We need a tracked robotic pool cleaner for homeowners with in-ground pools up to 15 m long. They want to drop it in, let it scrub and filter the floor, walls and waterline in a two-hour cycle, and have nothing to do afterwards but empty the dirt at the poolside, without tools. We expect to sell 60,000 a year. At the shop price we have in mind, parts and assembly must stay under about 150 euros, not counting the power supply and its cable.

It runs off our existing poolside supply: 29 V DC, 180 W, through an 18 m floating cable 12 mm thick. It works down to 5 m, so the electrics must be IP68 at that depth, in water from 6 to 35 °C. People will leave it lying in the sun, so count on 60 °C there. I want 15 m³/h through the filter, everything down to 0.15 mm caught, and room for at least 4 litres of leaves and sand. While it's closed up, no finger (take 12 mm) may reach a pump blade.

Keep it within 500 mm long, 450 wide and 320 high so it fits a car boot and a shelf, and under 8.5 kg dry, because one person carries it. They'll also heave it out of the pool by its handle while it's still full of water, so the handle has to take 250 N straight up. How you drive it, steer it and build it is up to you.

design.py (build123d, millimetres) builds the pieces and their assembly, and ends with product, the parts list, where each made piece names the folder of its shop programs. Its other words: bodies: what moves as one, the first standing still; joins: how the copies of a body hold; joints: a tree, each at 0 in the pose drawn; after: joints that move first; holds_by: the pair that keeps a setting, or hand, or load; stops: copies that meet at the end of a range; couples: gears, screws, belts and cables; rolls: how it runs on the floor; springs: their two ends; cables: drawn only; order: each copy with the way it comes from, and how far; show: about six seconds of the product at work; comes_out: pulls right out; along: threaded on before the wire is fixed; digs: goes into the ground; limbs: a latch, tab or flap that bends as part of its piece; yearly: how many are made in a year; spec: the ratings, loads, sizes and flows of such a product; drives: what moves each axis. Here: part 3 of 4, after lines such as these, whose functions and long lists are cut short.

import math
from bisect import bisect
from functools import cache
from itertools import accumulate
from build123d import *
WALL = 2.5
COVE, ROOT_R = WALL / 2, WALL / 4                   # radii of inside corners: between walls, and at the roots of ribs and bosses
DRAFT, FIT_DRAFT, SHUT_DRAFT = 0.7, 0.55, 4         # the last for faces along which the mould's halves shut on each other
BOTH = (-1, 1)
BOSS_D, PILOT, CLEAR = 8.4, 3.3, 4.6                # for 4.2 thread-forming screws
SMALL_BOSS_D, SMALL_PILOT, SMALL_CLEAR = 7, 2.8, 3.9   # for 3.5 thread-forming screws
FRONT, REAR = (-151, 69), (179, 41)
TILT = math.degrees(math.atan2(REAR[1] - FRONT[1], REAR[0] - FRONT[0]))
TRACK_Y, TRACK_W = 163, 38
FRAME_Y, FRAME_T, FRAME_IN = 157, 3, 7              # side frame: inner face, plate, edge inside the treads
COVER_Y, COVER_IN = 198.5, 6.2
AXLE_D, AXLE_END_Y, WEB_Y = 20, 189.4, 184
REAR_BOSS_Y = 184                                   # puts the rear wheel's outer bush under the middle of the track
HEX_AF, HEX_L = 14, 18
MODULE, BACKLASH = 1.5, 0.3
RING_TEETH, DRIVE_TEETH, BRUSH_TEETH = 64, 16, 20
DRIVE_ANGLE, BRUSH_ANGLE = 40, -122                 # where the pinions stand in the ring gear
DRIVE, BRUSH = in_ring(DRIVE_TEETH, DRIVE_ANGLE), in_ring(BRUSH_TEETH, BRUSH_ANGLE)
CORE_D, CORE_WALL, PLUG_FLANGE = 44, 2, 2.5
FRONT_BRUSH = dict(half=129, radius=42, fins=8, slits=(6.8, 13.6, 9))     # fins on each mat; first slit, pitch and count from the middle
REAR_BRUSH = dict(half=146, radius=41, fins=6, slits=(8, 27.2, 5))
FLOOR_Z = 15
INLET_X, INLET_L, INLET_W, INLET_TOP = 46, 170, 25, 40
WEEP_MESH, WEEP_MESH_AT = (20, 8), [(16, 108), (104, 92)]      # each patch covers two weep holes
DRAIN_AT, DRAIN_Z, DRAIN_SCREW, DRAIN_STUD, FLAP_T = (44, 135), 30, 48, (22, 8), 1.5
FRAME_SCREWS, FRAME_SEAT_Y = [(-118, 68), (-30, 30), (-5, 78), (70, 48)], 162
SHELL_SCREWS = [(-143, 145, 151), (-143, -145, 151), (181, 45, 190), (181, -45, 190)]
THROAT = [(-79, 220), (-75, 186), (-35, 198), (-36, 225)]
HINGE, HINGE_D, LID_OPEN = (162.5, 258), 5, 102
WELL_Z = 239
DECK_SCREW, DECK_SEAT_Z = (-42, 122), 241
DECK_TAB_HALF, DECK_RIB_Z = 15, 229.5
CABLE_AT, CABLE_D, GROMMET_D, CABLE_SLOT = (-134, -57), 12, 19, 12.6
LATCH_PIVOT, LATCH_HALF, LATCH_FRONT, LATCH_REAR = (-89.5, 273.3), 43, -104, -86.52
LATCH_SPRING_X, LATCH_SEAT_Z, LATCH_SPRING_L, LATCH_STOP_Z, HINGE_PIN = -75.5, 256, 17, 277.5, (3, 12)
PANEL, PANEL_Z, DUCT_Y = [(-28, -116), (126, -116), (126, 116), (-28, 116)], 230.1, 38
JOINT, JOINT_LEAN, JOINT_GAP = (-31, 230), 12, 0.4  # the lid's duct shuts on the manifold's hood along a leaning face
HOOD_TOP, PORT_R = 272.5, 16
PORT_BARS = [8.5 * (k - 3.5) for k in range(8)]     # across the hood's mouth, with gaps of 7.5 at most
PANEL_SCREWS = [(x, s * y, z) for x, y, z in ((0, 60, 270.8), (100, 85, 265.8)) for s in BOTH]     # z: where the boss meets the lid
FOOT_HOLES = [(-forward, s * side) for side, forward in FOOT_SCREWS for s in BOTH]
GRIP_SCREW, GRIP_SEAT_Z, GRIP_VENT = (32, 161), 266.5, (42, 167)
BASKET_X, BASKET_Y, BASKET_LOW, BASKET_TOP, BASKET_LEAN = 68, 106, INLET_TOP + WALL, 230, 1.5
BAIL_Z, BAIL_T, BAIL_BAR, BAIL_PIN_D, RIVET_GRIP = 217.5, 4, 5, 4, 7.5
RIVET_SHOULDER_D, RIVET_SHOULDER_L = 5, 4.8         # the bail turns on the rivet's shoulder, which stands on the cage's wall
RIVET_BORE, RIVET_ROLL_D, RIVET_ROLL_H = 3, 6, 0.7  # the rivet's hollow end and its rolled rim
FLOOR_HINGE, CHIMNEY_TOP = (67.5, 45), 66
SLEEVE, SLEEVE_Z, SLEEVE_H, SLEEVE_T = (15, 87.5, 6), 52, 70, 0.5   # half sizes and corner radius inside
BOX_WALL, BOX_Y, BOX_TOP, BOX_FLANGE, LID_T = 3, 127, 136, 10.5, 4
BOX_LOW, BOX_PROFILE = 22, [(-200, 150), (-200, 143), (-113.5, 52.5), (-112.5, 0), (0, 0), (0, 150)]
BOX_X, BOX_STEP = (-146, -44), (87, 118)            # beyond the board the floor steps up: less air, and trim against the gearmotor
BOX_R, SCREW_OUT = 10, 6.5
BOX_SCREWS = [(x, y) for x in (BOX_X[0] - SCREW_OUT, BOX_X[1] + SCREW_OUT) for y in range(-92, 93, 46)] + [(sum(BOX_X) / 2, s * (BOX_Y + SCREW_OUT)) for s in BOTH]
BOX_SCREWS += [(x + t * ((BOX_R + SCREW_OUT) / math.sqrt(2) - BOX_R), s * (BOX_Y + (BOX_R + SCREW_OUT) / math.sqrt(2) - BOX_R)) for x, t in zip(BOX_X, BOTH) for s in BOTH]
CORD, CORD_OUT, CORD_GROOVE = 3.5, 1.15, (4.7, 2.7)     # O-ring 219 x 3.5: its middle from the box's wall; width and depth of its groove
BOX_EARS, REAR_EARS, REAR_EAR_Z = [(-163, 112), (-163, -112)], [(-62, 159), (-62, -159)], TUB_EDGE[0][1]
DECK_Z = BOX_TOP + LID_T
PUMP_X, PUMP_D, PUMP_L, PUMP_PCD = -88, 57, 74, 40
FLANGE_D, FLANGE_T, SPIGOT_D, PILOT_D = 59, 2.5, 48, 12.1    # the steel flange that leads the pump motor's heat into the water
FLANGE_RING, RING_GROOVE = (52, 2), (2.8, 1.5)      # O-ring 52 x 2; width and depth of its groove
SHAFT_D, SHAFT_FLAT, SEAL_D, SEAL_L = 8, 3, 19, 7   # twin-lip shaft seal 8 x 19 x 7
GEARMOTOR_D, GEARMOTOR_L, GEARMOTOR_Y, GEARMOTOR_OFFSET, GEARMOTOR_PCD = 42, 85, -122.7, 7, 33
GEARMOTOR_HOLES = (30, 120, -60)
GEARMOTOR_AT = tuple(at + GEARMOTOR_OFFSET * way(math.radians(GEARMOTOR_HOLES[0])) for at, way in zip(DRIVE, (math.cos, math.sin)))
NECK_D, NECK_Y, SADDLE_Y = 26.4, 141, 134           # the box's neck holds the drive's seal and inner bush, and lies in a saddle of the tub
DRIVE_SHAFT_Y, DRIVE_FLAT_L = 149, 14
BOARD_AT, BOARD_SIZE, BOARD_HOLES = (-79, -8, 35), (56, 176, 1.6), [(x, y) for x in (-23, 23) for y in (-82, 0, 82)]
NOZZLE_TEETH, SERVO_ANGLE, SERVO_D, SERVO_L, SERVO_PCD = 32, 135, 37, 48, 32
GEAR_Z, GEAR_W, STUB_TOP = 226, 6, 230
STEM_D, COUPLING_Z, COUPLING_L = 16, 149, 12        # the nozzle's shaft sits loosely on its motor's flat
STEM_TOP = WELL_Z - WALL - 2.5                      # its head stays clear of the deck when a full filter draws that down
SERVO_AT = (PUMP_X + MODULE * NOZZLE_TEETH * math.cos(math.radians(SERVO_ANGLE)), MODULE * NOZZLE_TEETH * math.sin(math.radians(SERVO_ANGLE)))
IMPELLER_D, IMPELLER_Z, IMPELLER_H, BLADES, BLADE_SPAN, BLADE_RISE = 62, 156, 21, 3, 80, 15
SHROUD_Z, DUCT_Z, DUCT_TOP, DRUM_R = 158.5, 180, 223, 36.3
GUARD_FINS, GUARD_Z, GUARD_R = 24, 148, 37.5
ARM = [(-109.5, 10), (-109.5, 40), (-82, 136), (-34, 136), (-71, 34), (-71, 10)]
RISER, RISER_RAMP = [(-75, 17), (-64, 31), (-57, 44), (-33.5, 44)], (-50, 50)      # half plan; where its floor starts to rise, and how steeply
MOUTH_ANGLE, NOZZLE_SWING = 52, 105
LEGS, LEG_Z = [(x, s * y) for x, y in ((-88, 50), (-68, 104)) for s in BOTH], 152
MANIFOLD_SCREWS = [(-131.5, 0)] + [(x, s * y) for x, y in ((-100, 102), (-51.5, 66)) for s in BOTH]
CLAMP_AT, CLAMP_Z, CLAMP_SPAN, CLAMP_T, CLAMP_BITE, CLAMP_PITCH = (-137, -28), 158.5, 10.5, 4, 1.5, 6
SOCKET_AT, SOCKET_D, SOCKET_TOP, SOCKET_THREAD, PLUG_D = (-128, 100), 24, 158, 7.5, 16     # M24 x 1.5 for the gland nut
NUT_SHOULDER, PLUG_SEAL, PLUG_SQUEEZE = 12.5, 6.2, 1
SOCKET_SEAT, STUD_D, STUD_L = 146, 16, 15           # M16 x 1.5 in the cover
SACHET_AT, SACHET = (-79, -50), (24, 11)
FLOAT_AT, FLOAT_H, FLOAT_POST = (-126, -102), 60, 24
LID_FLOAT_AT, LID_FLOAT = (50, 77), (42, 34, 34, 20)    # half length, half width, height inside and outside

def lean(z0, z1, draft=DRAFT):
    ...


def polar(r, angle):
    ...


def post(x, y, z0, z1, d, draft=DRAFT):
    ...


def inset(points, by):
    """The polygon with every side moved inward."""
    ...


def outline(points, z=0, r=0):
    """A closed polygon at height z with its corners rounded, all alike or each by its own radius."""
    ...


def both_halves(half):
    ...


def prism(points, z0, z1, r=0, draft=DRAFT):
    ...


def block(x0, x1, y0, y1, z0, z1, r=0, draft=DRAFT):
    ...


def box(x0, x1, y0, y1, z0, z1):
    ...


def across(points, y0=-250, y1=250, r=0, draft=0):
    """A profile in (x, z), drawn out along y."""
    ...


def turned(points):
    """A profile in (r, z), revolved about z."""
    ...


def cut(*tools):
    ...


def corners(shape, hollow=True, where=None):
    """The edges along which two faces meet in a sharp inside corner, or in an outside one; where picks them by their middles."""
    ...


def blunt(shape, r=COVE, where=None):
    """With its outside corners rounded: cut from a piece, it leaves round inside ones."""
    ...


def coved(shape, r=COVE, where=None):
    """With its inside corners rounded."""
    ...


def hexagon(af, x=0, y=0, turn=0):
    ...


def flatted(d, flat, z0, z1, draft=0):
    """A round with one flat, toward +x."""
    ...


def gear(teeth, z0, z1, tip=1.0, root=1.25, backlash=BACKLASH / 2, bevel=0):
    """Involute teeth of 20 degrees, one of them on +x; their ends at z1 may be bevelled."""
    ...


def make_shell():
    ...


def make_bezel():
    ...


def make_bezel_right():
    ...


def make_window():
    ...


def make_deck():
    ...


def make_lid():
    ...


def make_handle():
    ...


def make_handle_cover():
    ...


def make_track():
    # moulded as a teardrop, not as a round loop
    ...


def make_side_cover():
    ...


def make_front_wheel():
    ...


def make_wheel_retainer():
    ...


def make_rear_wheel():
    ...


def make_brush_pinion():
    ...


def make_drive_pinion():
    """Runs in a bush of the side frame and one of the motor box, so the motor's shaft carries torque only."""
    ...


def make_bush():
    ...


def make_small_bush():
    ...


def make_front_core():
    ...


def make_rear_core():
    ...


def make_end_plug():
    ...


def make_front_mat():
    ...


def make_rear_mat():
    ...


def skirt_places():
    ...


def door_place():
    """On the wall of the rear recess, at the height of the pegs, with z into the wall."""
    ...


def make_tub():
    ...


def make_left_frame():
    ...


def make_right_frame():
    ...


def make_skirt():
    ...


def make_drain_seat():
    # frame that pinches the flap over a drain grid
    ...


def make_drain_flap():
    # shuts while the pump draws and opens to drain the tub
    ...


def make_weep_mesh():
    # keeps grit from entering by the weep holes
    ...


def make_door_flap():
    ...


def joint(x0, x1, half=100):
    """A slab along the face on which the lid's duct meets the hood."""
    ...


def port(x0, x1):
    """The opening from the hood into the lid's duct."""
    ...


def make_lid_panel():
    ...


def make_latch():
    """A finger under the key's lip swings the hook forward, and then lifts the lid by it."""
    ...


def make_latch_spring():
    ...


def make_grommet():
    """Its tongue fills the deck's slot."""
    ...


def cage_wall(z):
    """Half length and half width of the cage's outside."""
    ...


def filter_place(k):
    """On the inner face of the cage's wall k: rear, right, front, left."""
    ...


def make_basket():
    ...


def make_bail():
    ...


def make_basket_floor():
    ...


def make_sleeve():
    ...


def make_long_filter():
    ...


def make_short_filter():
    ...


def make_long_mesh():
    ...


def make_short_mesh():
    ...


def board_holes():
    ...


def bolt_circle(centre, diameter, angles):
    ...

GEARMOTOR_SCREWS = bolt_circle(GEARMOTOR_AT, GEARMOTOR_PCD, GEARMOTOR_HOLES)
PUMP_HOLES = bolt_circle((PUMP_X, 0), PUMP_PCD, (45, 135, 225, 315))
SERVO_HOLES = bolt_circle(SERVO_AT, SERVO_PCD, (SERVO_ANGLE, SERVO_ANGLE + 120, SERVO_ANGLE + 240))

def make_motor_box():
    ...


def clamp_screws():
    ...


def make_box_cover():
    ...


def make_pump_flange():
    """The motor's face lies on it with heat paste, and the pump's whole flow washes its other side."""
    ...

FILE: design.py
def make_board():
    with BuildPart() as board:
        with BuildSketch():
            RectangleRounded(*BOARD_SIZE[:2], 2)
            with Locations(BOARD_HOLES):
                Circle(1.6, mode=Mode.SUBTRACT)
        extrude(amount=BOARD_SIZE[2])
    return board.part


def blade_sections(inner, outer, profile):
    """Radial sections along one blade's left-hand helix; profile gives the heights at the root and the tip."""
    wires = []
    for k in range(5):
        z, angle = 3 + BLADE_RISE * k / 4, -BLADE_SPAN * k / 4
        wires.append(Wire.make_polygon([(*polar(r, angle), h) for r, h in zip((inner, outer, outer, inner), profile(z))]))
    return wires


def under_blade(inner, outer):
    """All that lies under a blade; its end leans, so that the mould shuts on it."""
    low, high = -5, 3 + BLADE_RISE
    end = Plane.YZ * prism([(0, low), (0, high), (-lean(low, high, SHUT_DRAFT), low)], inner, outer, 0, 0)
    return Solid.make_loft(blade_sections(inner, outer, lambda z: (low, low, z, z))).fuse(Rot(0, 0, -BLADE_SPAN) * end)


def make_impeller():
    with BuildPart() as impeller:
        add(post(0, 0, 0, IMPELLER_H, 15.5))
        with PolarLocations(0, BLADES):
            add(Solid.make_loft(blade_sections(6.5, IMPELLER_D / 2, lambda z: (z - 2, z - 0.9, z + 0.9, z + 2))))
            add(post(0, 0, 0, IMPELLER_H, 15.8, -DRAFT) & under_blade(6.5, 10))
        cut(flatted(SHAFT_D + 0.22, SHAFT_FLAT + 0.11, 0, 14, FIT_DRAFT), post(0, 0, 14, 17, 4.4, 0), post(0, 0, IMPELLER_H, 17, 9.5))
    return impeller.part


def trough(by, z0, z1, draft=DRAFT):
    """Drum, side arms and riser of the manifold: their room, grown by a wall."""
    arms = [prism([(x, s * y) for x, y in inset(ARM, -by)], z0, z1, 0, draft) for s in BOTH]
    ramp = Pos(RISER_RAMP[0], 0, DUCT_Z) * Rot(0, -RISER_RAMP[1], 0) * box(-100, 100, -60, 60, -by, 100)
    return post(PUMP_X, 0, z0, z1, 2 * (DRUM_R + 0.5 + by), draft).fuse(prism(inset(both_halves(RISER), -by), z0, z1, 0, draft) & ramp, *arms)


def arm_mouths():
    """Notches in the arms' ends that match the bezels' throats."""
    return [across([(THROAT[0][0], DUCT_TOP + 1), THROAT[1], (THROAT[2][0] - 2.9, THROAT[2][1]), (THROAT[3][0], DUCT_TOP + 1)], s * 134.5, s * 145) for s in BOTH]


def manifold_ears(z0, z1):
    """Tabs from the screws' bosses to the trough's wall."""
    toward = lambda x: 1 if x < PUMP_X else -1
    return [post(x, y, z0, z1, SMALL_BOSS_D + 1).fuse(block(*sorted((x, x + 7.2 * toward(x))), y - 3, y + 3, z0, z1)) for x, y in MANIFOLD_SCREWS]


def make_manifold():
    under, throat = DUCT_Z - WALL, IMPELLER_D + 2
    with BuildPart() as manifold:
        add([coved(trough(WALL, DUCT_TOP, under), where=lambda p: p.X < RISER[1][0] - 4), post(PUMP_X, 0, under, SHROUD_Z, throat + 2 * WALL + 1), *(post(x, y, under, LEG_Z, 13.4) for x, y in LEGS)])
        fillet(corners(manifold.part, where=lambda p: p.Z < DUCT_Z), ROOT_R)
        add([*manifold_ears(DUCT_TOP, DUCT_TOP - WALL), *(post(x, y, DUCT_TOP - 1, DUCT_TOP - 12, SMALL_BOSS_D) for x, y in MANIFOLD_SCREWS)])
        # a cage of fins round the intake keeps fingers from the impeller
        with Locations((PUMP_X, 0)), PolarLocations(0, GUARD_FINS, 180 / GUARD_FINS):
            add(block(throat / 2 + 0.4, GUARD_R, -1.1, 1.1, under, GUARD_Z, 0, FIT_DRAFT))
        # the drum's corner stays small enough to clear the nozzle's rim
        cut(blunt(trough(0, DUCT_TOP + 1, DUCT_Z), 0.9, lambda p: p.Z < DUCT_TOP), *arm_mouths(), post(PUMP_X, 0, DUCT_Z, SHROUD_Z, throat, -DRAFT),
            *(hole for x, y in LEGS for hole in (post(x, y, DUCT_Z, LEG_Z + WALL, 8.8), post(x, y, LEG_Z, DUCT_Z - 1, SMALL_CLEAR, 0))),
            *(post(x, y, DUCT_TOP, DUCT_TOP - 12, SMALL_PILOT + 0.1, FIT_DRAFT) for x, y in MANIFOLD_SCREWS))
    return manifold.part


def hood(by=0):
    """The bend that leads the riser into the lid's duct; its front is hollowed to clear the nozzle's gear."""
    plan = prism(inset(both_halves(RISER[1:]), by - WALL), DUCT_TOP, 280)
    side = across(inset([(-66.8, 190), (-65, HOOD_TOP), (10, HOOD_TOP), (10, 190)], by), -60, 60, 24 - by)
    front = Plane.YZ * prism(inset([(-52, 180), (52, 180), (39, HOOD_TOP), (-39, HOOD_TOP)], by), -80, 0, 18 - by, 0)
    return (plan & side & front).cut(joint(-by, 50), post(PUMP_X, 0, DUCT_TOP, 280, MODULE * (NOZZLE_TEETH + 2) + 2 * (2 + by), -2))


def hood_room():
    """The hood's inside, with round corners at its flanks and behind its mouth."""
    mouth_x = JOINT[0] - lean(JOINT[1], HOOD_TOP, JOINT_LEAN) - WALL
    room = blunt(hood(WALL), where=lambda p: p.Z > DUCT_TOP + 1 and p.X < mouth_x and abs(p.Y) > 25)
    return blunt(room, ROOT_R, lambda p: p.Z > DUCT_TOP + 1 and p.X > mouth_x)


def make_manifold_cover():
    top_z = DUCT_TOP + WALL
    with BuildPart() as cover:
        add([trough(WALL, DUCT_TOP, top_z), *manifold_ears(DUCT_TOP, top_z), post(*SERVO_AT, DUCT_TOP, top_z, STEM_D + 8), hood()])
        fillet(corners(cover.part, where=lambda p: abs(p.Z - top_z) < 0.01 and abs(p.Y) < 40), ROOT_R)
        cut(hood_room(), port(-50, -20) & joint(-WALL - 1, 5), *(post(x, y, DUCT_TOP, top_z, SMALL_CLEAR, 0) for x, y in MANIFOLD_SCREWS),
            post(PUMP_X, 0, DUCT_TOP, top_z, SHAFT_D + 0.3, 0), post(*SERVO_AT, DUCT_TOP, top_z, STEM_D + 0.3, 0))
        # bars behind the mouth keep fingers from the impeller while the lid is open
        within = hood(WALL / 2)
        add([block(-60, -25, y - 0.9, y + 0.9, HOOD_TOP, DUCT_TOP + 4, 0, FIT_DRAFT) & joint(-WALL - 2.5, 0.5 - WALL) & within for y in PORT_BARS])
    return cover.part


def nozzle_cup(by=0):
    height = DUCT_TOP - DUCT_Z - 0.9
    return post(0, 0, 0, height - by, 2 * (DRUM_R - 0.5 - by)) & across(inset([(50, -10), (50, 60), (6, 60), (-50, 4), (-50, -10)], by))


def mouth_sector(height):
    """Its edges lean, so that the mould shuts on them."""
    sector = [polar(13, -MOUTH_ANGLE), polar(70, -MOUTH_ANGLE), polar(70, MOUTH_ANGLE), polar(13, MOUTH_ANGLE)]
    return prism(inset(sector, -1.2), 0, height, 0, SHUT_DRAFT)


def nozzle_mouth():
    """The window in the cup's wall, and the edge of its roof that would choke the riser."""
    height = DUCT_TOP - DUCT_Z - 0.9
    return mouth_sector(height + 1) - post(0, 0, height - 2.4, height + 2, 60)


def make_nozzle():
    height, stub = DUCT_TOP - DUCT_Z - 0.9, STUB_TOP - DUCT_Z - 0.3
    with BuildPart() as nozzle:
        add(nozzle_cup())
        add(post(0, 0, height, stub - 4, SHAFT_D, 0))
        fillet(corners(nozzle.part), ROOT_R)
        cut(blunt(nozzle_cup(2.4), where=lambda p: p.Z > 1), nozzle_mouth())
        add(flatted(SHAFT_D, SHAFT_FLAT, stub - 4, stub))
        cut(post(0, 0, stub, stub - 9, 2.35, FIT_DRAFT))
    return nozzle.part


def nozzle_wheel(mark):
    """A dished gear; its rib points at the other gear when the nozzle faces the rear."""
    dish = blunt(post(0, 0, GEAR_W, WALL, 39) - post(0, 0, WALL, GEAR_W, STEM_D), where=lambda p: p.Z < WALL + 1)
    return gear(NOZZLE_TEETH, 0, GEAR_W) - (dish - Rot(0, 0, mark) * block(0, 21, -0.8, 0.8, WALL, GEAR_W))


def make_nozzle_gear():
    seat = STUB_TOP - GEAR_Z
    with BuildPart() as wheel:
        add(nozzle_wheel(SERVO_ANGLE))
        cut(flatted(SHAFT_D + 0.08, SHAFT_FLAT + 0.04, 0, seat), post(0, 0, seat, GEAR_W, 3.4, 0))
    return wheel.part


def make_nozzle_shaft():
    """Gear and hollow stem in one. Its socket has play, so it follows the motor as the water's pressure tilts it; the deck keeps it down."""
    foot, head = COUPLING_Z - GEAR_Z, STEM_TOP - GEAR_Z
    with BuildPart() as shaft:
        add([nozzle_wheel(SERVO_ANGLE + 180 - 180 / NOZZLE_TEETH), post(0, 0, 0, foot, STEM_D, FIT_DRAFT), post(0, 0, GEAR_W, head, STEM_D - 0.2)])
        fillet(corners(shaft.part, where=lambda p: abs(p.Z) < 0.01), ROOT_R)
        cut(blunt(post(0, 0, head, foot + COUPLING_L + WALL, STEM_D - 4.6, FIT_DRAFT), where=lambda p: p.Z < 0), flatted(SHAFT_D + 0.44, SHAFT_FLAT + 0.22, foot, foot + COUPLING_L, FIT_DRAFT))
        cut(Pos(0, 0, foot) * turned([(0, 0), (4.7, 0), (2.9, 1), (0, 1)]))
    return shaft.part


def make_gland_nut():
    # its thread is tapped after moulding
    with BuildPart() as nut:
        add([post(0, 0, 0, NUT_SHOULDER + 3, SOCKET_D + 6), *(Rot(0, 0, 45 * k) * block(13.5, 16.5, -1.5, 1.5, 0, NUT_SHOULDER + 1, 1) for k in range(8))])
        cut(post(0, 0, 0, SOCKET_THREAD, SOCKET_D, 0), post(0, 0, SOCKET_THREAD, NUT_SHOULDER, SOCKET_D - 1.55), post(0, 0, NUT_SHOULDER, NUT_SHOULDER + 3, 14.6, 0))
    return nut.part


def make_cable_clamp():
    """A bar whose two teeth bend the cable between the three of the box's cover."""
    with BuildPart() as clamp:
        add(block(-CLAMP_SPAN - 5, CLAMP_SPAN + 5, -8, 8, 0, CLAMP_T, 6))
        add([block(1 - CABLE_D / 2, CABLE_D / 2 - 1, s * CLAMP_PITCH / 2 - 1.1, s * CLAMP_PITCH / 2 + 1.1, 0, -CLAMP_BITE, 0, 15) for s in BOTH])
        cut(*(post(s * CLAMP_SPAN, 0, 0, CLAMP_T, CLEAR, 0) for s in BOTH))
    return clamp.part


def make_float():
    with BuildPart() as foam:
        add(block(-20, 20, -24, 24, 0, FLOAT_H, 12, 1))
        fillet(foam.edges().group_by(Axis.Z)[-1], 4)
        cut(post(0, 0, 0, FLOAT_POST, BOSS_D - 0.3), post(0, 0, FLOAT_H, FLOAT_POST, 18.5, 1))
    return foam.part


def make_lid_float():
    half, wide, inner, outer = LID_FLOAT
    with BuildPart() as foam:
        add(block(-half, half, -wide, wide, 0, inner, 8, 1))
        cut(Plane.YZ * prism([(-wide, inner), (wide, outer), (wide + 1, inner + 1), (-wide - 1, inner + 1)], -half - 1, half + 1, 0, 0))
    return foam.part


# Bought parts

def pan_screw(d, length, head, height, point):
    with BuildPart() as screw:
        add(turned([(0, -length), (d / 2 - 0.5 * point, -length), (d / 2, point - length), (d / 2, 0), (head / 2, 0), (head / 2, 0.5 * height), (0.33 * head, height), (0, height)]))
        cut(box(-0.28 * head, 0.28 * head, -0.4, 0.4, 0.5 * height, height), box(-0.4, 0.4, -0.28 * head, 0.28 * head, 0.5 * height, height))
    return screw.part


def ring(bore, outside, height):
    with BuildPart() as part:
        add(turned([(bore / 2, 0), (outside / 2, 0), (outside / 2, height), (bore / 2, height)]))
    return part.part


def make_seal():
    r, s = SHAFT_D / 2, SEAL_D / 2 + 0.12
    with BuildPart() as seal:
        add(turned([(r + 0.8, 0), (s - 0.4, 0), (s, 0.6), (s, SEAL_L), (s - 1.6, SEAL_L), (s - 1.6, 1.8), (r + 2.2, 1.8), (r + 2, 6), (r + 0.6, 6), (r, 5), (r + 0.6, 3), (r, 1)]))
    return seal.part


def make_rivet():
    """Semi-tubular shoulder rivet, its hollow end rolled over inside the cage."""
    shoulder, shank, bore, roll = RIVET_SHOULDER_D / 2, BAIL_PIN_D / 2, RIVET_BORE / 2, RIVET_ROLL_D / 2
    with BuildPart() as rivet:
        with BuildSketch(Plane.XZ):
            with BuildLine():
                ThreePointArc((0, 2.4), (2.1, 1.75), (3.5, 0))
                Polyline((3.5, 0), (shoulder, 0), (shoulder, -RIVET_SHOULDER_L), (shank, -RIVET_SHOULDER_L), (shank, -RIVET_GRIP), (roll, -RIVET_GRIP))
                ThreePointArc((roll, -RIVET_GRIP), ((roll + bore) / 2, -RIVET_GRIP - RIVET_ROLL_H), (bore, -RIVET_GRIP))
                Polyline((bore, -RIVET_GRIP), (bore, 0.5 - RIVET_GRIP), (0, 1.4 - RIVET_GRIP), (0, 2.4))
            make_face()
        revolve(axis=Axis.Z)
    return rivet.part


def o_ring(bore, cord):
    with BuildPart() as seal:
        Torus((bore + cord) / 2, cord / 2)
    return seal.part


def make_box_seal():
    """A round O-ring as it lies in the box's groove."""
    x0, x1, y = BOX_X[0] - CORD_OUT, BOX_X[1] + CORD_OUT, BOX_Y + CORD_OUT
    path = outline([(x0, -y), (x1, -y), (x1, y), (x0, y)], 0, BOX_R + CORD_OUT)
    with BuildPart() as seal:
        with BuildSketch(Plane(path.position_at(0), z_dir=path.tangent_at(0))):
            Circle(CORD / 2)
        sweep(path=path)
    return seal.part


def motor_case(d, length, centre, holes, thread, boss):
    """A can behind the face z = 0, with its output at the origin."""
    with BuildPart() as case:
        add([Pos(*centre) * turned([(0, 0), (d / 2, 0), (d / 2, -0.35 * length), (d / 2 - 0.6, -0.35 * length), (d / 2 - 0.6, 8 - length), (d / 2, 8 - length), (d / 2, 1.5 - length), (d / 2 - 1.5, -length), (0, -length)]), post(0, 0, 0, boss, 12, 0)])
        cut(post(0, 0, boss, -25, SHAFT_D + 0.1, 0), *(post(x, y, 0, -8, thread, 0) for x, y in holes))
    return case.part


def motor_shaft(length, flat, tapped=0):
    with BuildPart() as shaft:
        add([post(0, 0, -24.9, length - flat, SHAFT_D, 0), flatted(SHAFT_D, SHAFT_FLAT, length - flat, length)])
        if tapped:
            cut(post(0, 0, length, length - 13, tapped, 0))
    return shaft.part


GEARMOTOR_CENTRE = (GEARMOTOR_AT[0] - DRIVE[0], GEARMOTOR_AT[1] - DRIVE[1])
GEARMOTOR_TAPS = bolt_circle(GEARMOTOR_CENTRE, GEARMOTOR_PCD, GEARMOTOR_HOLES)
PUMP_TAPS = [(x - PUMP_X, y) for x, y in PUMP_HOLES]
SERVO_TAPS = [(x - SERVO_AT[0], y - SERVO_AT[1]) for x, y in SERVO_HOLES]


def make_socket():
    collar, mouth = SOCKET_TOP - SOCKET_THREAD - SOCKET_SEAT, SOCKET_TOP - SOCKET_SEAT
    with BuildPart() as jack:
        add([post(0, 0, 0, -STUD_L, STUD_D, 0), prism(hexagon(SOCKET_D + 1), 0, collar, 0, 0), post(0, 0, collar, mouth, SOCKET_D, 0)])
        cut(post(0, 0, mouth, mouth - 10.2, PLUG_D + 0.1, 0))
    return jack.part


def make_plug():
    with BuildPart() as plug:
        add(turned([(0, -10), (PLUG_D / 2, -10), (PLUG_D / 2, 0), (11, 0), (11, PLUG_SEAL), (7, PLUG_SEAL), (6.8, 16), (0, 16)]))
    return plug.part


def make_desiccant():
    with BuildPart() as sachet:
        add(block(-SACHET[0] - 0.4, SACHET[0] + 0.4, -SACHET[1] - 0.4, SACHET[1] + 0.4, 0, 7.5, 0, 0))
        fillet(sachet.edges().group_by(Axis.Z)[-1], 4)
    return sachet.part


# Places

def on_side(side, axis, y, turn=0):
    """On an axle at (x, z), with z outward; side -1 is the robot's left."""
    return Plane((axis[0], side * y, axis[1]), x_dir=(math.cos(math.radians(turn)), 0, math.sin(math.radians(turn))), z_dir=(0, side, 0)).location


def facing(x, y, z, way):
    return Plane((x, y, z), z_dir=way).location


def meshed(teeth, angle):
    """The turn that puts a pinion's tooth into a gap of the ring gear."""
    return angle + (TILT - angle) * RING_TEETH / teeth


UP, DOWN = (0, 0, 1), (0, 0, -1)
DRIVE_TURN, BRUSH_TURN = meshed(DRIVE_TEETH, DRIVE_ANGLE), meshed(BRUSH_TEETH, BRUSH_ANGLE) + 360 / BRUSH_TEETH
ROLLERS = [(BRUSH, FRONT_BRUSH["half"], BRUSH_TURN), (REAR, REAR_BRUSH["half"], TILT)]
FRAME_OUT = FRAME_Y + FRAME_T
BUSHES = [on_side(s, BRUSH, FRONT_BRUSH["half"] + 5) for s in BOTH] + [on_side(s, BRUSH, FRAME_OUT) * Rot(180, 0, 0) for s in BOTH]
BUSHES += [on_side(s, REAR, REAR_BOSS_Y) * Rot(180, 0, 0) for s in BOTH] + [on_side(-1, DRIVE, FRAME_OUT) * Rot(180, 0, 0)]
SMALL_BUSHES = [on_side(s, REAR, REAR_BRUSH["half"] + 4.5) for s in BOTH] + [on_side(-1, DRIVE, NECK_Y) * Rot(180, 0, 0)]
BASKET, HANDLE = Pos(INLET_X, 0, 0), Rot(0, 0, 90)
NOZZLE_TURN = Rot(0, 0, 180 / NOZZLE_TEETH)
FLOOR_Y = cage_wall(BASKET_LOW)[1]

if __name__ == "__main__":
    big, medium, small = pan_screw(4.2, 13, 8, 3.5, 3.3), pan_screw(3.5, 13, 6.6, 2.9, 2.8), pan_screw(2.9, 9.5, 5.5, 2.4, 2.3)
    long, m4, m3 = pan_screw(4.2, 19, 8, 3.5, 3.3), pan_screw(4, 14, 8, 3.1, 0.5), pan_screw(3, 10, 5.6, 2.4, 0.4)
    track, side_cover, front_wheel, rear_wheel, retainer = make_track(), make_side_cover(), make_front_wheel(), make_rear_wheel(), make_wheel_retainer()
    brush_pinion, end_plug, bush, small_bush, seal, lid_float = make_brush_pinion(), make_end_plug(), make_bush(), make_small_bush(), make_seal(), make_lid_float()
    skirt, drain_seat, drain_flap, front_mat, rear_mat = make_skirt(), make_drain_seat(), make_drain_flap(), make_front_mat(), make_rear_mat()
    weep_mesh = make_weep_mesh()
    long_filter, short_filter, long_mesh, short_mesh = make_long_filter(), make_short_filter(), make_long_mesh(), make_short_mesh()
    rivet, hinge_pin, washer_4, washer_3, float_washer = make_rivet(), ring(0, *HINGE_PIN), ring(4.1, 8, 1), ring(3.1, 6.4, 1), ring(4.3, 16, 1)
    assembly = Compound(children=[
        Pos() * make_tub(),  # Chassis tub
        Plane.XZ.location * make_left_frame(),  # Left side frame
        Plane.XZ.location * make_right_frame(),  # Right side frame
        *[on_side(s, at, FRAME_SEAT_Y + WALL) * big for s in BOTH for at in FRAME_SCREWS],  # Frame screw
        *[place * bush for place in BUSHES],  # Bush
        *[place * small_bush for place in SMALL_BUSHES],  # Small bush
        *[place * skirt for place in skirt_places()],  # Skirt
        *[Pos(x, s * y, FLOOR_Z + WALL) * weep_mesh for x, y in WEEP_MESH_AT for s in BOTH],  # Weep mesh
        *[Pos(DRAIN_AT[0], s * DRAIN_AT[1], DRAIN_Z - FLAP_T) * Rot(0, 0, 90 - 90 * s) * drain_flap for s in BOTH],  # Drain flap
        *[Pos(DRAIN_AT[0], s * DRAIN_AT[1], DRAIN_Z) * Rot(0, 0, 90 - 90 * s) * drain_seat for s in BOTH],  # Drain seat
        *[Pos(DRAIN_AT[0] + d * DRAIN_SCREW, s * DRAIN_AT[1], DRAIN_Z + WALL) * medium for s in BOTH for d in BOTH],  # Drain screw
        door_place() * make_door_flap(),  # Rear drain flap
        *[on_side(s, FRONT, TRACK_Y, TILT) * track for s in BOTH],  # Track
        *[on_side(s, FRONT, COVER_Y, TILT) * side_cover for s in BOTH],  # Side cover
        *[on_side(s, FRONT, TRACK_Y, TILT) * front_wheel for s in BOTH],  # Front wheel
        *[on_side(s, FRONT, AXLE_END_Y) * retainer for s in BOTH],  # Wheel retainer
        *[on_side(s, FRONT, AXLE_END_Y + WALL) * big for s in BOTH],  # Retainer screw
        *[on_side(s, REAR, TRACK_Y, TILT) * rear_wheel for s in BOTH],  # Rear wheel
        *[on_side(s, BRUSH, TRACK_Y, BRUSH_TURN) * brush_pinion for s in BOTH],  # Brush pinion
        on_side(-1, DRIVE, TRACK_Y, DRIVE_TURN) * make_drive_pinion(),  # Drive pinion
        on_side(-1, BRUSH, 0, BRUSH_TURN) * make_front_core(),  # Front brush core
        *[on_side(-1, BRUSH, 0, BRUSH_TURN + turn) * front_mat for turn in (0, 180)],  # Front brush mat
        on_side(-1, REAR, 0, TILT) * make_rear_core(),  # Rear brush core
        *[on_side(-1, REAR, 0, TILT + turn) * rear_mat for turn in (0, 180)],  # Rear brush mat
        *[on_side(s, axis, half, turn) * end_plug for axis, half, turn in ROLLERS for s in BOTH],  # End plug
        *[on_side(s, axis, half + PLUG_FLANGE - HEX_L + WALL) * big for axis, half, _ in ROLLERS for s in BOTH],  # Roller screw
        Pos() * make_shell(),  # Shell
        *[facing(x, y, z - WALL, DOWN) * big for x, y, z in SHELL_SCREWS],  # Shell screw
        Pos() * make_bezel(),  # Left outlet bezel
        Pos() * make_bezel_right(),  # Right outlet bezel
        Pos() * make_window(),  # Front window
        Pos() * make_deck(),  # Front deck
        *[Pos(DECK_SCREW[0], s * DECK_SCREW[1], DECK_SEAT_Z) * medium for s in BOTH],  # Deck screw
        Pos(*CABLE_AT, WELL_Z) * make_grommet(),  # Cable grommet
        HANDLE * make_handle(),  # Handle
        HANDLE * make_handle_cover(),  # Handle underside
        *[facing(x, y, DECK_RIB_Z, DOWN) * long for x, y in FOOT_HOLES],  # Handle screw
        *[facing(-GRIP_SCREW[1], s * GRIP_SCREW[0], GRIP_SEAT_Z, DOWN) * medium for s in BOTH],  # Grip screw
        Pos() * make_lid(),  # Lid
        Pos() * make_lid_panel(),  # Inner lid panel
        *[facing(x, y, PANEL_Z + 14 - WALL, DOWN) * medium for x, y, _ in PANEL_SCREWS],  # Panel screw
        *[Pos(LID_FLOAT_AT[0], s * LID_FLOAT_AT[1], PANEL_Z + WALL) * Rot(0, 0, 90 - 90 * s) * lid_float for s in BOTH],  # Lid float
        Pos() * make_latch(),  # Latch
        *[on_side(s, LATCH_PIVOT, 40 - HINGE_PIN[1]) * hinge_pin for s in BOTH],  # Latch pin
        Pos(LATCH_SPRING_X, 0, LATCH_SEAT_Z) * make_latch_spring(),  # Latch spring
        BASKET * make_basket(),  # Basket
        BASKET * Pos(0, 0, BAIL_Z) * make_bail(),  # Bail
        *[facing(INLET_X + s * (BASKET_X + 0.5 + BAIL_T), 0, BAIL_Z, (s, 0, 0)) * rivet for s in BOTH],  # Bail rivet
        BASKET * make_basket_floor(),  # Basket floor
        *[BASKET * on_side(s, FLOOR_HINGE, FLOOR_Y - 4 - HINGE_PIN[1]) * hinge_pin for s in BOTH],  # Floor pin
        BASKET * Pos(0, 0, SLEEVE_Z) * make_sleeve(),  # Inlet sleeve
        *[BASKET * filter_place(k) * long_filter for k in (0, 2)],  # Long filter frame
        *[BASKET * filter_place(k) * long_mesh for k in (0, 2)],  # Long filter mesh
        *[BASKET * filter_place(k) * short_filter for k in (1, 3)],  # Short filter frame
        *[BASKET * filter_place(k) * short_mesh for k in (1, 3)],  # Short filter mesh
        Pos() * make_motor_box(),  # Motor box
        *[Pos(x, y, z) * big for ears, z in ((BOX_EARS, BOX_TOP), (REAR_EARS, REAR_EAR_Z + LID_T)) for x, y in ears],  # Unit screw
        Pos(0, 0, BOX_TOP - CORD_GROOVE[1] / 2) * make_box_seal(),  # Box gasket
        Pos() * make_box_cover(),  # Box cover
        *[Pos(x, y, DECK_Z) * medium for x, y in BOX_SCREWS],  # Box screw
        *[place * seal for place in (on_side(-1, DRIVE, BOX_Y), Pos(PUMP_X, 0, DECK_Z), Pos(*SERVO_AT, DECK_Z))],  # Shaft seal
        on_side(-1, DRIVE, -GEARMOTOR_Y) * motor_case(GEARMOTOR_D, GEARMOTOR_L, GEARMOTOR_CENTRE, GEARMOTOR_TAPS, 3, 2),  # Drive gearmotor
        on_side(-1, DRIVE, -GEARMOTOR_Y, DRIVE_TURN) * motor_shaft(DRIVE_SHAFT_Y + GEARMOTOR_Y, DRIVE_FLAT_L),  # Drive gearmotor output
        *[on_side(-1, at, BOX_Y + 1) * m3 for at in GEARMOTOR_SCREWS],  # Gearmotor screw, thread lock
        Pos(PUMP_X, 0, BOX_TOP) * motor_case(PUMP_D, PUMP_L, (0, 0), PUMP_TAPS, 4, 2),  # Pump motor
        Pos(PUMP_X, 0, BOX_TOP) * motor_shaft(IMPELLER_Z + 14 - BOX_TOP, 15, 4),  # Pump motor rotor
        Pos(PUMP_X, 0, BOX_TOP) * make_pump_flange(),  # Pump flange
        Pos(PUMP_X, 0, DECK_Z - RING_GROOVE[1] / 2) * o_ring(*FLANGE_RING),  # Flange O-ring
        *[Pos(x, y, DECK_Z + FLANGE_T) * washer_4 for x, y in PUMP_HOLES],  # Large sealing washer
        *[Pos(x, y, DECK_Z + FLANGE_T + 1) * m4 for x, y in PUMP_HOLES],  # Pump screw, thread lock
        Pos(*SERVO_AT, BOX_TOP) * motor_case(SERVO_D, SERVO_L, (0, 0), SERVO_TAPS, 3, 2),  # Nozzle gearmotor
        Pos(*SERVO_AT, BOX_TOP) * NOZZLE_TURN * motor_shaft(COUPLING_Z + COUPLING_L - BOX_TOP, COUPLING_L + 1),  # Nozzle gearmotor output
        *[place * washer_3 for place in (*(Pos(x, y, DECK_Z) for x, y in SERVO_HOLES), *(on_side(-1, at, BOX_Y) for at in GEARMOTOR_SCREWS))],  # Small sealing washer
        *[Pos(x, y, DECK_Z + 1) * m3 for x, y in SERVO_HOLES],  # Nozzle motor screw, thread lock
        Pos(*BOARD_AT) * make_board(),  # Control board
        *[Pos(x, y, BOARD_AT[2] + BOARD_SIZE[2]) * small for x, y in board_holes()],  # Board screw
        Pos(*SACHET_AT, BOX_LOW + BOX_WALL) * make_desiccant(),  # Desiccant
        Pos(*SOCKET_AT, SOCKET_SEAT) * make_socket(),  # Supply socket
        Pos(*SOCKET_AT, SOCKET_TOP) * make_plug(),  # Cable plug
        Pos(*SOCKET_AT, SOCKET_TOP + PLUG_SEAL - PLUG_SQUEEZE - NUT_SHOULDER) * make_gland_nut(),  # Gland nut
        Pos(PUMP_X, 0, IMPELLER_Z) * make_impeller(),  # Impeller

        Pos(PUMP_X, 0, IMPELLER_Z + 17) * m4,  # Impeller screw, thread lock
        Pos() * make_manifold(),  # Manifold
        *[Pos(x, y, LEG_Z + WALL) * medium for x, y in LEGS],  # Leg screw
        Pos() * make_manifold_cover(),  # Manifold cover
        *[Pos(x, y, DUCT_TOP + WALL) * medium for x, y in MANIFOLD_SCREWS],  # Manifold screw
        Pos(PUMP_X, 0, DUCT_Z + 0.3) * make_nozzle(),  # Nozzle
        Pos(PUMP_X, 0, GEAR_Z) * make_nozzle_gear(),  # Nozzle gear
        Pos(PUMP_X, 0, GEAR_Z + GEAR_W) * small,  # Nozzle screw
        Pos(*SERVO_AT, GEAR_Z) * NOZZLE_TURN * make_nozzle_shaft(),  # Nozzle shaft
        Pos(*CLAMP_AT, CLAMP_Z) * make_cable_clamp(),  # Cable clamp
        *[Pos(x, y, CLAMP_Z + CLAMP_T) * big for x, y in clamp_screws()],  # Clamp screw
        Pos(*FLOAT_AT, DECK_Z) * make_float(),  # Float
        Pos(*FLOAT_AT, DECK_Z + FLOAT_POST) * float_washer,  # Float washer
        Pos(*FLOAT_AT, DECK_Z + FLOAT_POST + 1) * big,  # Float screw
    ])


def made(name, material, finish, **more):
    return {name: {"folder": name.lower().replace(" ", "_"), "material": material, "finish": finish, **more}}


def fasteners(size, *names):
    return {name: {"bought": size, "material": "stainless steel 316"} for name in names}


def tapped(holes, d, pitch, z0=0, z1=-8):
    return [{"male": False, "d": d, "pitch": pitch, "from": [x, y, z0], "to": [x, y, z1]} for x, y in holes]


def copies(name, *numbers):
    return [f"{name}-{n}" for n in (range(1, numbers[0] + 1) if len(numbers) == 1 else numbers)]


def put(names, way=None, travel=30, **more):
    return {"put": [names] if isinstance(names, str) else names, **({"from": list(way), "travel": travel} if way else {}), **more}


def hinge(name, on, at, axis, **more):
    return {"name": name, "type": "hinge", "on": on, "moves": name, "at": list(at), "axis": list(axis), **more}


def axle(at):
    return at[0], 0, at[1]


def lead(d, finish, *points):
    return {"d": d, "finish": finish, "through": [["frame", list(at), list(way)] for at, way in points]}


def socket(name, dx=0):
    """A cable's end in a plug on the board."""
    x, y = BOARD_SOCKETS[name]
    return (BOARD_AT[0] + x + dx, BOARD_AT[1] + y, BOARD_AT[2] + BOARD_SIZE[2]), DOWN


YELLOW, BLACK, SLATE, GREY, PALE, WHITE = "#f9c146 plastic", "#141517 plastic", "#3a444f plastic", "#8b9197 plastic", "#b7c1c8 plastic", "#eeeeea plastic"
DRIVE_MOTOR = "brushless DC gear motor 42 mm, 24 V 25 W, 22:1, 140 rpm, 0.8 N m, with Hall sensors"
PUMP_MOTOR = "DC motor 57 mm, 24 V 100 W, 2800 rpm, 0.25 N m, two ball bearings, with suppression capacitors and thermal cut-out"
NOZZLE_MOTOR = "DC servo gear motor 37 mm, 24 V 3 W, 270:1, 15 rpm, 0.6 N m, with position feedback and suppression capacitors"
BOARD_SOCKETS = {"supply": (-8, -76), "pump": (12, -70), "drive": (-8, 78), "halls": (10, 66), "nozzle": (-9, 36)}
CORES = ((-2, "red rubber"), (2, "black rubber"))
FORWARD, SIDES = (0, -1, 0), ((1, -1), (2, 1))
LATCH_OPEN, BASKET_LIFT, FLOOR_OPEN, CLASP_OPEN = 12, 230, 100, 18
LID_PIECES = ["Lid-1", "Inner lid panel-1", *copies("Latch pin", 2), "Latch spring-1", *copies("Panel screw", 4), *copies("Lid float", 2)]
LID_UP = {name: [0, 0, 200] for name in (*LID_PIECES, "Latch-1")}

product = {
    "name": "Tracked robotic pool cleaner",
    "yearly": 60000,
    "pieces": {
        **made("Chassis tub", "ABS", SLATE), **made("Left side frame", "PBT-GF30", SLATE), **made("Right side frame", "PBT-GF30", SLATE),
        **made("Bush", "acetal (POM)", SLATE), **made("Small bush", "acetal (POM)", SLATE), **made("Skirt", "TPE", "#23272b rubber"),
        **made("Weep mesh", "fabric", "white fabric"), **made("Drain flap", "rubber EPDM", "black rubber"), **made("Rear drain flap", "TPE", "#23272b rubber"), **made("Drain seat", "ABS", SLATE),
        **made("Track", "TPU", "#c9cdbf rubber"), **made("Side cover", "ASA", GREY),
        **made("Front wheel", "acetal (POM)", SLATE), **made("Rear wheel", "PBT-GF30", SLATE), **made("Wheel retainer", "PBT-GF30", SLATE),
        **made("Brush pinion", "PBT-GF30", WHITE), **made("Drive pinion", "PBT-GF30", WHITE), **made("End plug", "PP-GF30", PALE),
        **made("Front brush core", "PVC", PALE), **made("Rear brush core", "PVC", PALE),
        **made("Front brush mat", "TPE", "#b7c1c8 rubber"), **made("Rear brush mat", "TPE", "#b7c1c8 rubber"),
        **made("Shell", "ASA", BLACK), **made("Left outlet bezel", "ASA", YELLOW), **made("Right outlet bezel", "ASA", YELLOW), **made("Front window", "PC", "#8f9498 plastic"),
        **made("Front deck", "ASA", YELLOW), **made("Cable grommet", "TPE", "black rubber"), **made("Handle", "ASA", BLACK), **made("Handle underside", "ASA", BLACK),
        **made("Lid", "ASA", YELLOW), **made("Inner lid panel", "ASA", YELLOW), **made("Latch", "acetal (POM)", "#c6ced6 plastic"), **made("Latch spring", "stainless steel 304", "stainless steel"),
        **made("Basket", "PP", WHITE), **made("Bail", "PP-GF30", WHITE), **made("Basket floor", "PP", WHITE), **made("Inlet sleeve", "fabric", "black fabric"),
        **made("Long filter frame", "PP", BLACK), **made("Short filter frame", "PP", BLACK), **made("Long filter mesh", "fabric", "white fabric"), **made("Short filter mesh", "fabric", "white fabric"),
        **made("Motor box", "PBT-GF30", BLACK),
        **made("Box cover", "PBT-GF30", BLACK, threads=tapped([SOCKET_AT], STUD_D, 1.5, SOCKET_SEAT, BOX_TOP)),
        **made("Gland nut", "PP-GF30", WHITE, threads=tapped([(0, 0)], SOCKET_D, 1.5, 0, SOCKET_THREAD)),
        **made("Pump flange", "stainless steel 316", "stainless steel"), **made("Control board", "FR4", "green"),
        **made("Impeller", "PA6-GF30", BLACK), **made("Manifold", "ABS", BLACK), **made("Manifold cover", "ABS", BLACK), **made("Nozzle", "acetal (POM)", WHITE),
        **made("Nozzle gear", "acetal (POM)", WHITE), **made("Cable clamp", "PP-GF30", YELLOW), **made("Float", "foam", "white foam"), **made("Lid float", "foam", "white foam"),
        **made("Nozzle shaft", "PBT-GF30", WHITE),
        **fasteners("TAPPING 4.2x13", "Frame screw", "Retainer screw", "Roller screw", "Shell screw", "Unit screw", "Clamp screw", "Float screw"), **fasteners("TAPPING 4.2x19", "Handle screw"),
        **fasteners("TAPPING 3.5x13", "Drain screw", "Deck screw", "Grip screw", "Panel screw", "Box screw", "Leg screw", "Manifold screw"),
        **fasteners("TAPPING 2.9x9.5", "Board screw", "Nozzle screw"), **fasteners("ISO7045 M4x14", "Pump screw, thread lock", "Impeller screw, thread lock"),
        **fasteners("ISO7045 M3x10", "Gearmotor screw, thread lock", "Nozzle motor screw, thread lock"),
        **made("Bail rivet", "stainless steel 316", "stainless steel"),
        # the pins' knurls, 3.25 across, bite 0.3 into their lugs and aren't drawn
        **{name: {"bought": "pin 3 x 12, knurled over 4 at one end", "material": "stainless steel 316", "finish": "stainless steel", "grams": 0.7} for name in ("Latch pin", "Floor pin")},
        "Float washer": {"bought": "large washer 4.3 x 16 x 1", "material": "stainless steel 316", "finish": "stainless steel", "grams": 1.5},
        "Large sealing washer": {"bought": "bonded sealing washer M4, stainless and NBR", "material": "stainless steel 316", "finish": "stainless steel", "grams": 0.3},
        "Small sealing washer": {"bought": "bonded sealing washer M3, stainless and NBR", "material": "stainless steel 316", "finish": "stainless steel", "grams": 0.2},
        "Box gasket": {"bought": "O-ring 219 x 3.5, NBR 70", "material": "rubber NBR", "finish": "black rubber", "grams": 8},
        "Flange O-ring": {"bought": "ORING 52x2", "material": "rubber NBR"},
        "Shaft seal": {"bought": "twin-lip shaft seal 8 x 19 x 7, stainless spring", "material": "rubber NBR", "finish": "black rubber", "grams": 3},
        "Drive gearmotor": {"bought": DRIVE_MOTOR, "material": "steel", "finish": "zinc steel", "grams": 560, "threads": tapped(GEARMOTOR_TAPS, 3, 0.5)},
        "Drive gearmotor output": {"bought": DRIVE_MOTOR, "material": "stainless steel 316", "finish": "stainless steel", "grams": 22},
        "Pump motor": {"bought": PUMP_MOTOR, "material": "steel", "finish": "black paint", "grams": 800, "threads": tapped(PUMP_TAPS, 4, 0.7)},
        "Pump motor rotor": {"bought": PUMP_MOTOR, "material": "stainless steel 316", "finish": "stainless steel", "grams": 22,
                             "threads": tapped([(0, 0)], 4, 0.7, IMPELLER_Z + 14 - BOX_TOP, IMPELLER_Z + 1 - BOX_TOP)},
        "Nozzle gearmotor": {"bought": NOZZLE_MOTOR, "material": "steel", "finish": "zinc steel", "grams": 170, "threads": tapped(SERVO_TAPS, 3, 0.5)},
        "Nozzle gearmotor output": {"bought": NOZZLE_MOTOR, "material": "stainless steel 316", "finish": "stainless steel", "grams": 20},
        "Supply socket": {"bought": "keyed 2-pole bulkhead socket M16, 48 V 10 A, IP68, with O-ring and leads", "material": "PA6", "finish": "black plastic", "grams": 10, "threads": [
            {"male": True, "d": d, "pitch": 1.5, "from": [0, 0, z], "to": [0, 0, z - length]} for d, z, length in ((STUD_D, 0, STUD_L), (SOCKET_D, SOCKET_TOP - SOCKET_SEAT, SOCKET_THREAD))]},
        "Cable plug": {"bought": "keyed 2-pole plug with rubber seal, 48 V 10 A, IP68, moulded on the floating cable", "material": "rubber NBR", "finish": "#1467c0 rubber", "grams": 15},
        "Desiccant": {"bought": "silica gel sachet 5 g", "material": "fabric", "finish": "#c9a36a paint", "grams": 6},
    },
    "bodies": {
        "frame": [],
        "drive": ["Drive gearmotor output-1", "Drive pinion-1"],
        "left wheel": ["Front wheel-1"],
        "right wheel": ["Front wheel-2"],
        "front brush": ["Front brush core-1", *copies("Front brush mat", 2), *copies("Brush pinion", 2), *copies("End plug", 2), *copies("Roller screw", 2)],
        "rear roller": ["Rear brush core-1", *copies("Rear brush mat", 2), *copies("Rear wheel", 2), *copies("End plug", 3, 4), *copies("Roller screw", 3, 4)],
        "impeller": ["Pump motor rotor-1", "Impeller-1", "Impeller screw, thread lock-1"],
        "nozzle drive": ["Nozzle gearmotor output-1", "Nozzle shaft-1"],
        "nozzle": ["Nozzle-1", "Nozzle gear-1", "Nozzle screw-1"],
        "lid": LID_PIECES,
        "latch": ["Latch-1"],
        "basket": ["Basket-1", *(c for n in ("Bail rivet", "Floor pin", "Long filter frame", "Long filter mesh", "Short filter frame", "Short filter mesh") for c in copies(n, 2))],
        "bail": ["Bail-1"],
        "basket floor": ["Basket floor-1", "Inlet sleeve-1"],
    },
    "joins": [
        # bushes and end plugs are push fits: keys carry their torque, and their neighbours keep them in
        *([f"Bush-{n}", ("Right" if n % 2 == 0 else "Left") + " side frame-1", "press"] for n in range(1, 8)),
        ["Small bush-1", "Left side frame-1", "press"], ["Small bush-2", "Right side frame-1", "press"], ["Small bush-3", "Motor box-1", "press"],
        *([c, "Chassis tub-1", "snap"] for c in (*copies("Skirt", 10), "Rear drain flap-1")),
        *([c, "Chassis tub-1", "glue"] for c in copies("Weep mesh", 4)),
        *([f"Drain flap-{n}", f"Drain seat-{n}", "press"] for n in (1, 2)),
        ["Side cover-1", "Left side frame-1", "snap"], ["Side cover-2", "Right side frame-1", "snap"],
        *([f"End plug-{n}", ("Front" if n < 3 else "Rear") + " brush core-1", "press"] for n in range(1, 5)),
        # two mats make a split sleeve, which their hooks draw 0.4 tight round the core
        *([f"{end} brush mat-{n}", f"{end} brush core-1", "clamp"] for end in ("Front", "Rear") for n in (1, 2)),
        ["Left outlet bezel-1", "Shell-1", "snap"], ["Right outlet bezel-1", "Shell-1", "snap"], ["Front window-1", "Shell-1", "glue"], ["Cable grommet-1", "Front deck-1", "press"],
        *([c, "Lid-1", "press"] for c in copies("Latch pin", 2)), *([c, "Basket-1", "press"] for c in copies("Floor pin", 2)), *([c, "Basket-1", "stake"] for c in copies("Bail rivet", 2)),
        *([f"{size} filter frame-{n}", f"{size} filter mesh-{n}", "overmould"] for size in ("Long", "Short") for n in (1, 2)),
        *([f"{size} filter frame-{n}", "Basket-1", "snap"] for size in ("Long", "Short") for n in (1, 2)),
        ["Inlet sleeve-1", "Basket floor-1", "weld"],
        ["Shaft seal-1", "Motor box-1", "press"], ["Shaft seal-2", "Pump flange-1", "press"], ["Shaft seal-3", "Box cover-1", "press"],
        ["Desiccant-1", "Motor box-1", "press"], ["Float-1", "Box cover-1", "press"], *([c, "Inner lid panel-1", "glue"] for c in copies("Lid float", 2)),
    ],
    "joints": [
        hinge("drive", "frame", axle(DRIVE), FORWARD), hinge("left wheel", "frame", (FRONT[0], -WEB_Y, FRONT[1]), FORWARD), hinge("right wheel", "frame", (FRONT[0], WEB_Y, FRONT[1]), FORWARD),
        hinge("front brush", "frame", axle(BRUSH), FORWARD), hinge("rear roller", "frame", axle(REAR), FORWARD),
        hinge("impeller", "frame", (PUMP_X, 0, IMPELLER_Z), UP),
        hinge("nozzle drive", "frame", (*SERVO_AT, GEAR_Z), DOWN, range=[-NOZZLE_SWING, NOZZLE_SWING]), hinge("nozzle", "frame", (PUMP_X, 0, GEAR_Z), UP),
        hinge("lid", "frame", axle(HINGE), (0, 1, 0), range=[0, LID_OPEN], after={"latch": LATCH_OPEN}, holds_by="hand"),
        hinge("latch", "lid", axle(LATCH_PIVOT), (0, 1, 0), range=[0, LATCH_OPEN]),
        {"name": "basket", "type": "slide", "on": "frame", "moves": "basket", "at": [INLET_X, 0, BASKET_LOW], "axis": list(UP), "range": [0, BASKET_LIFT], "comes_out": True,
         "holds_by": "hand", "after": {"latch": LATCH_OPEN, "lid": LID_OPEN}},
        hinge("bail", "basket", (INLET_X, 0, BAIL_Z), (-1, 0, 0), range=[0, 180], holds_by="hand", after={"latch": LATCH_OPEN, "lid": LID_OPEN}),
        hinge("basket floor", "basket", (INLET_X + FLOOR_HINGE[0], 0, FLOOR_HINGE[1]), (0, -1, 0), range=[0, FLOOR_OPEN], holds_by=["Basket floor-1", "Basket-1"],
              after={"latch": LATCH_OPEN, "lid": LID_OPEN, "basket": BASKET_LIFT, "clasp": CLASP_OPEN}),
    ],
    "limbs": [{"name": "clasp", "of": "Basket floor-1", "box": [[-72, -16, BASKET_LOW + 0.5], [-61.5, 16, 66]], "at": [INLET_X - 64.5, 0, BASKET_LOW], "axis": [0, -1, 0], "range": [0, CLASP_OPEN]}],
    "stops": [{"joint": "lid", "at": 0, "between": ["Lid-1", "Front deck-1"]}, {"joint": "lid", "at": LID_OPEN, "between": ["Inner lid panel-1", "Shell-1"]},
              {"joint": "latch", "at": 0, "between": ["Latch-1", "Lid-1"]}, {"joint": "latch", "at": LATCH_OPEN, "between": ["Latch-1", "Lid-1"]},
              {"joint": "basket", "at": 0, "between": ["Basket floor-1", "Chassis tub-1"]},
              {"joint": "bail", "at": 0, "between": ["Bail-1", "Basket-1"]}, {"joint": "bail", "at": 180, "between": ["Bail-1", "Basket-1"]},
              {"joint": "basket floor", "at": 0, "between": ["Basket floor-1", "Basket-1"]}, {"joint": "basket floor", "at": FLOOR_OPEN, "between": ["Basket floor-1", "Basket-1"]}],
    "couples": [
        {"follows": "left wheel", "drive": "drive", "ratio": DRIVE_TEETH / RING_TEETH, "between": ["Front wheel-1", "Drive pinion-1"]},
        {"follows": "front brush", "drive": "left wheel", "ratio": RING_TEETH / BRUSH_TEETH, "between": ["Brush pinion-1", "Front wheel-1"]},
        {"follows": "rear roller", "drive": "left wheel", "between": ["Rear wheel-1", "Front wheel-1"], "belt": "Track-1"},
        {"follows": "right wheel", "drive": "rear roller", "between": ["Front wheel-2", "Rear wheel-2"], "belt": "Track-2"},
        {"follows": "nozzle", "drive": "nozzle drive", "ratio": 1, "between": ["Nozzle gear-1", "Nozzle shaft-1"]},
    ],
    "rolls": {"along": [-1, 0, 0], "wheels": [["rear roller", *copies("Rear brush mat", 2)]], "driven_by": "rear roller"},
    # the front brush's fins reach up to 1 below the tracks and bend on the floor, which they scrub
    "digs": copies("Front brush mat", 2),
    "springs": [{"copy": "Latch spring-1", "from": ["lid", [LATCH_SPRING_X, 0, LATCH_SEAT_Z]], "to": ["latch", [LATCH_SPRING_X, 0, LATCH_SEAT_Z + LATCH_SPRING_L]]}],
    "drives": [
        {"joint": "drive", "by": ["Drive gearmotor-1", "Drive gearmotor output-1"], "rated": 0.8, "peak": 1.6, "speed": 840},
        {"joint": "impeller", "by": ["Pump motor-1", "Pump motor rotor-1"], "rated": 0.25, "peak": 0.5, "speed": 16800},
        {"joint": "nozzle drive", "by": ["Nozzle gearmotor-1", "Nozzle gearmotor output-1"], "rated": 0.6, "peak": 1.2, "speed": 90},
    ],
    # Rails: 29 V, 6 A from the poolside supply, whose switch stops all drives, by the floating cable, plug and socket to the board's two fuses:
    # 5 A for the pump, whose copper and plug bear all that the supply gives, and 2.5 A for the suppressor, both bridges and the step-down converter;
    # 5 V, 0.5 A from that converter for the gate driver and the Hall sensors; from it 3.3 V for the controller, the inertial sensor and the potentiometer.
    # The 24 V motors run at 83% duty at most.
    # Pump motor: low-side MOSFET with 8 A diode and a shunt that an amplifier reads at its pads, 4 A (8 A peak while it starts, at under half duty), two cores; it has its own thermal cut-out.
    # Drive gearmotor: three-phase bridge with shunt, 1 A, cut off at 2 A by its comparator; three cores, and five for its Hall sensors.
    # Nozzle gearmotor: H-bridge, 0.3 A, two cores, and three for its potentiometer, in one lead.
    # The board's five plugs all differ, so no lead fits another's socket.
    # The leads of socket, pump and nozzle lie in loops, long enough to be plugged in with the cover beside the box.
    # The floating cable is 18 m long, with a swivel, and ends at the supply; only the stretch at the robot is drawn
    "cables": [
        lead(CABLE_D, "#1467c0 rubber", ((*SOCKET_AT, SOCKET_TOP + 16), UP), ((-135, 64, 211), (-0.15, -1, 0)), ((-139, 22, 182), (0, -0.4, -1)),
             *(((CLAMP_AT[0], CLAMP_AT[1] + s * CLAMP_PITCH, CLAMP_Z - CABLE_D / 2), (0, -1, 0)) for s in (1, -1)), ((-136, -70, 187), UP), ((*CABLE_AT, WELL_Z - 6), UP),
             ((*CABLE_AT, WELL_Z + 5), UP), ((-110, -47, 289), (0.65, 0.35, 0.7)), ((-72, -15, 305), (0.6, 0.8, -0.05)),
             ((-29, 75, 295), (0.35, 1, -0.1)), ((3, 150, 281), (0.45, 1, -0.35)), ((54, 232, 197), (0.4, 0.4, -0.9)), ((84, 258, 60), (0.1, 0.2, -1)), ((95, 330, CABLE_D / 2), (0, 1, 0))),
        *(lead(2.6, colour, ((SOCKET_AT[0] + d, SOCKET_AT[1], SOCKET_SEAT - STUD_L), DOWN), ((SOCKET_AT[0] + d, 91, 123), (0, -1, 0)), ((-110, 70 + d, 120), (1, 0, 0)),
               ((-76, 64 + d, 120), (1, -0.4, 0)), ((-53.5 + d, 25, 120), (0, -1, 0)), ((-53.5 + d, -20, 120), (0, -1, 0)), ((-84 + d, -50, 110), (-0.3, -1, -0.7)), ((-87 + d, -84, 62), DOWN),
               socket("supply", 2 * d)) for d, colour in CORES),
        *(lead(2.6, colour, ((-67 + d, -19 + d, 72), (0.4, -1, 0)), ((-56 + d, -55, 70), (0, -1, 0)), ((-56 + d, -96, 70), (0, -1, 0)), ((-58 + d, -116, 92), UP), ((-62 + d, -96, 114), (0, 1, 0)),
               ((-67 + d, -62, 96), DOWN), ((-67 + d, -78, 56), DOWN), socket("pump", d)) for d, colour in CORES),
        lead(4, "black rubber", ((-128, GEARMOTOR_Y + GEARMOTOR_L, 88), (0, 1, 0)), ((-124, 10, 80), (0.1, 1, -0.2)), ((-112, 54, 68), (0.6, 1, -0.1)), ((-87, 70, 52), DOWN), socket("drive")),
        lead(3.5, "grey rubber", ((-124, GEARMOTOR_Y + GEARMOTOR_L, 83), (0, 1, 0)), ((-120, 10, 74), (0.1, 1, -0.2)), ((-100, 50, 66), (1, 0.6, 0)), ((-69, 58, 50), DOWN), socket("halls")),
        lead(3.5, "white rubber", ((-112, 37, BOX_TOP - SERVO_L), DOWN), ((-99, 37, 75), (1, 0, 0)), ((-72, 40, 75), (1, 0.2, 0)), ((-56, 58, 77), (0, 1, 0.1)), ((-74, 76, 80), (-1, 0, 0.1)),
             ((-108, 76, 84), (-1, 0, 0)), ((-124, 72, 98), UP), ((-108, 64, 111), (1, -0.3, 0)), ((-86, 50, 90), DOWN), ((-87, 42, 62), (0, -1, -1.2)), ((-88, 28, 44), DOWN), socket("nozzle")),
    ],
    "order": [
        put("Chassis tub-1"), put(copies("Weep mesh", 4), UP, 200),
        put(copies("Skirt", 10), DOWN), put("Rear drain flap-1", (1, 0, 0)),
        *({"group": f"drain {n}", "steps": [put(f"Drain seat-{n}"), put(f"Drain flap-{n}", DOWN)]} for n in (1, 2)),
        put("@drain 1", UP, 200), put("@drain 2", UP, 200), put(copies("Drain screw", 4), UP, 200),
        {"group": "left side", "steps": [put("Left side frame-1"), put(["Bush-1", "Small bush-1"], (0, 1, 0), 40), put(copies("Bush", 3, 5, 7), (0, -1, 0), 45)]},
        {"group": "right side", "steps": [put("Right side frame-1"), put(["Bush-2", "Small bush-2"], (0, -1, 0), 40), put(copies("Bush", 4, 6), (0, 1, 0), 45)]},
        put("@left side", (0, -1, 0), 50), put(copies("Frame screw", 4), (0, -1, 0), 50), put("@right side", (0, 1, 0), 50), put(copies("Frame screw", 5, 6, 7, 8), (0, 1, 0), 50),
        {"group": "cover", "steps": [
            put("Box cover-1"), put("Flange O-ring-1", UP), put("Pump flange-1", UP), put(copies("Shaft seal", 2, 3), UP), put("Supply socket-1", UP, 40),
            put(["Pump motor-1", "Pump motor rotor-1"], DOWN, 45), put(["Nozzle gearmotor-1", "Nozzle gearmotor output-1"], DOWN, 45),
            put([*copies("Large sealing washer", 4), *copies("Small sealing washer", 3)], UP), put([*copies("Pump screw, thread lock", 4), *copies("Nozzle motor screw, thread lock", 3)], UP)]},
        {"group": "motor unit", "steps": [
            put("Motor box-1"), put("Shaft seal-1", (0, -1, 0)), put("Small bush-3", (0, -1, 0)), put("Desiccant-1", UP, 120), put("Control board-1", UP, 120), put(copies("Board screw", 6), UP, 120),
            put(["Drive gearmotor-1", "Drive gearmotor output-1"], path=[[0, 30, 0], [0, 0, 110]]),
            put(copies("Small sealing washer", 4, 5, 6), (0, -1, 0)), put(copies("Gearmotor screw, thread lock", 3), (0, -1, 0)),
            put("Box gasket-1", UP), put("@cover", UP, 90), put(copies("Box screw", len(BOX_SCREWS)), UP),
            put(["Impeller-1", "Cable plug-1", "Float-1"], UP, 40), put(["Impeller screw, thread lock-1", "Gland nut-1", "Float washer-1"], UP, 50),
            put("Float screw-1", UP, 50), put("Cable clamp-1", UP), put(copies("Clamp screw", 2), UP),
            put("Manifold-1", UP, 90), put(copies("Leg screw", 4), UP, 90), put("Nozzle-1", UP, 60), put("Manifold cover-1", UP), put(copies("Manifold screw", 5), UP),
            put("Nozzle gear-1", UP), put("Nozzle screw-1", UP), put("Nozzle shaft-1", UP, 90)]},
        put("@motor unit", UP, 200), put(copies("Unit screw", 4), UP, 120),
        *({"group": f"{size} panel {n}", "steps": [put(f"{size} filter mesh-{n}"), put(f"{size} filter frame-{n}", UP)]} for size in ("Long", "Short") for n in (1, 2)),
